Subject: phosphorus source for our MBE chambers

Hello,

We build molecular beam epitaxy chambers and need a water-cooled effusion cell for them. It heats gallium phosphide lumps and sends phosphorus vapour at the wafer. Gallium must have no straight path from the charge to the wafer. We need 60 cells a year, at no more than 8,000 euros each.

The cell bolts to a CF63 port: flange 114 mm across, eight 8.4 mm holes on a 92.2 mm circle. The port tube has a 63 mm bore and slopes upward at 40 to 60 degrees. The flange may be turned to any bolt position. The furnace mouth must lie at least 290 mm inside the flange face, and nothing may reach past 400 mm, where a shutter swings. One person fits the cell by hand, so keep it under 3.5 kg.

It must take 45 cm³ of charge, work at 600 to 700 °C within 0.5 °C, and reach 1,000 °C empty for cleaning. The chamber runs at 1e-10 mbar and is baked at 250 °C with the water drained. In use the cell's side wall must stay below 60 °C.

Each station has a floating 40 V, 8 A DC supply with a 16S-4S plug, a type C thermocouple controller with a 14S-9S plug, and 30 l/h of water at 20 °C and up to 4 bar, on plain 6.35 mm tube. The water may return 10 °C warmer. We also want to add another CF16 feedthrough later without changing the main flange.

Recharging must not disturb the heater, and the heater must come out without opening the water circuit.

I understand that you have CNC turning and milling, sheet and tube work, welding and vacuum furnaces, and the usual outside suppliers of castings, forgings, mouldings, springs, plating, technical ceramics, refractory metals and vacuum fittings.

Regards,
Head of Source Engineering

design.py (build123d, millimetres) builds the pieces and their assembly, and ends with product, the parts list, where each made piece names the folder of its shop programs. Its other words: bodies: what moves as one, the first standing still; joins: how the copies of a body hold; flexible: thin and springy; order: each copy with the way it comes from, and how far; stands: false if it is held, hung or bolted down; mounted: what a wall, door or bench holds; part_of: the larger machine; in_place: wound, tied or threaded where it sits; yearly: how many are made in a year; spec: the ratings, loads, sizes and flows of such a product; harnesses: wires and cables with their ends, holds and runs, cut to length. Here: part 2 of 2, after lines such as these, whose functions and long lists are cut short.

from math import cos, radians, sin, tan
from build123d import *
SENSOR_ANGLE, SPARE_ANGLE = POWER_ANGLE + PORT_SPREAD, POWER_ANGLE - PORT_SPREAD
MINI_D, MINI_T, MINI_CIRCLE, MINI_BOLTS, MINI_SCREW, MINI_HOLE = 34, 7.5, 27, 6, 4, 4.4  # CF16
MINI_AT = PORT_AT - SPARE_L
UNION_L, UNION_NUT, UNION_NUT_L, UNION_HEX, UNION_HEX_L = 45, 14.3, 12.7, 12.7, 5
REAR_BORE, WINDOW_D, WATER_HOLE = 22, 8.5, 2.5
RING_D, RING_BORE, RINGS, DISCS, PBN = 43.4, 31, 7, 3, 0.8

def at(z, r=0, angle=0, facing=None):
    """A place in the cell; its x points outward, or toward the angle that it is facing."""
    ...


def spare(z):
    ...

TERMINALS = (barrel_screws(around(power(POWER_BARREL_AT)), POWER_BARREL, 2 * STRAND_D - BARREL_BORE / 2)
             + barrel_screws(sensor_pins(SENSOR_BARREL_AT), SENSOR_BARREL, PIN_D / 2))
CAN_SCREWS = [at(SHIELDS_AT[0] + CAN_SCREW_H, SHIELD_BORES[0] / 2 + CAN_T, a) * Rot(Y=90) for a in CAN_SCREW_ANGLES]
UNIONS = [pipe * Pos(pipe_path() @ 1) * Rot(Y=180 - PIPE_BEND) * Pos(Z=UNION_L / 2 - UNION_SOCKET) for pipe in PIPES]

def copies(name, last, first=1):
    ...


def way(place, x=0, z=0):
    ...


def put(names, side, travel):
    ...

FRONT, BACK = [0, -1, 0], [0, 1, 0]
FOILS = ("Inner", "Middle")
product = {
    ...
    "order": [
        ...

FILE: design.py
        {"group": "Jacket", "steps": [
            {"put": ["Rear ring-1"]}, put(["Jacket liner-1"], FRONT, 10), put(["Riser-1"], FRONT, 220),
            put(["Jacket shell-1"], FRONT, 220), put(["Front ring-1"], FRONT, 10), put(["Strut-1"], BACK, 10)]},
        *[{"group": f"{layer} foil", "steps": [{"put": [f"{layer} shield-1"]}, put([f"{layer} hoop-1"], FRONT, 20)]} for layer in FOILS],
        {"group": "Can", "steps": [{"put": ["Crown-1"]}, put(["Outer shield-1"], BACK, 10)]},
        {"group": "Heater", "steps": [
            {"put": ["Base plate-1"]}, put(copies("Lead bush", 2), FRONT, 10), put(copies("Lead bush", 4, 3), BACK, 30),
            put(copies("Lead nut", 2), FRONT, 10), put(copies("Lead pin", 2), FRONT, 30),
            put(copies("Lead washer", 2), BACK, 30), put(copies("Lead nut", 4, 3), BACK, 30),
            put(copies("Lead sleeve", 2), FRONT, 70), put(copies("Tie rod", 3), FRONT, 80),
            *[put(names, FRONT, 210) for i, layer in enumerate(copies("Bottom shield", DISCS) + copies("Heater ring", RINGS))
              for names in (copies("Spacer", 3 * i + 3, 3 * i + 1), [layer])],
            {"put": ["Filament-1"], "in_place": "threaded"}, put(copies("Top spacer", 3), FRONT, 15),
            *[put([f"@{layer} foil"], FRONT, 220) for layer in FOILS], put(["@Can"], FRONT, 220),
            *[put([f"Shield screw-{i}"], way(place, z=1), 10) for i, place in enumerate(CAN_SCREWS, 1)],
            put(["Thermocouple-1"], BACK, 110), put(["Probe spring-1"], BACK, 25), put(["Probe gland-1"], BACK, 15),
            put(["Set screw-1"], way(at(0), x=1), 25)]},
        {"put": ["Flange-1"]},
        *[put([f"@Water line {i}"], BACK, 140) for i in (1, 2)],
        put(["@Power"], BACK, 120), put(["@Sensor"], BACK, 120), put(["Spare port-1"], BACK, 120),
        put(["Guard-1"], way(at(0, 0, SENSOR_ANGLE), x=1), 50),
        put(["Post-1"], FRONT, 30), put(["Strut sleeve-1"], FRONT, 30), put(["@Jacket"], FRONT, 80),
        put(["@Heater"], FRONT, 230), put(copies("Wave washer", 3), BACK, 20), put(copies("Base screw", 3), BACK, 30),
        put(["Power guide-1"], FRONT, 20), put(copies("Power barrel", 2), FRONT, 20),
        *[{"put": names, "path": [way(at(0), z=lift), way(at(0, 0, SENSOR_ANGLE), x=50)]} for names, lift in (
            (["Sensor guide-1"], 14), (copies("Pin sleeve", 2), 14), (copies("Sensor barrel", 2), 8), (copies("Wire ferrule", 2), 8))],
        *[put([f"Terminal screw-{i}"], way(place, z=1), 5) for i, place in enumerate(TERMINALS, 1)],
        put(["Gasket-1"], BACK, 50), put(["Blank flange-1"], BACK, 50), put(copies("Blank screw", MINI_BOLTS), BACK, 20),
        *[put([f"Union-{i}"], way(place, z=1), 20) for i, place in enumerate(UNIONS, 1)],
        put(["Crucible-1"], FRONT, 130), put(["Baffle-1"], FRONT, 10), put(["Cap-1"], FRONT, 10),
        {"put": ["Tie wire-1"], "in_place": "tied"},
    ],
    "spec": {
        "mates": [["Flange-1", "CF63 flange", at(0).position, FRONT], ["Spare port-1", "CF16 flange", spare(MINI_AT).position, BACK],
                  ["Power socket-1", "MIL-DTL-5015 plug 16S-4S"], ["Sensor socket-1", "MIL-DTL-5015 plug 14S-9S"],
                  *[[union, "compression fitting 6.35"] for union in copies("Union", 2)]],
        "vacuum": ["Flange-1", "Jacket shell-1"], "mbar": 1e-10, "bake_c": 250, "range_c": [600, 700], "celsius": [5, 250],
        "watts": 200, "volts": 33, "hot": {"Filament-1": 1300},  # when outgassing; at work about 90 W, 20 V and 960 C
        "grams": 2800, "bar": 4,
        "wetted": ["Jacket shell-1", "Jacket liner-1", "Rear ring-1", "Front ring-1", "Riser-1",
                   *copies("Water tube", 2), *copies("Water pipe", 2), *copies("Union", 2)],
        "flows": [{"of": "water", "bar": 4, "bore": WATER_HOLE,
                   **{end: (place * Pos(Z=UNION_L / 2 - 2)).position for end, place in zip(("out", "in"), UNIONS)}}],
    },
}
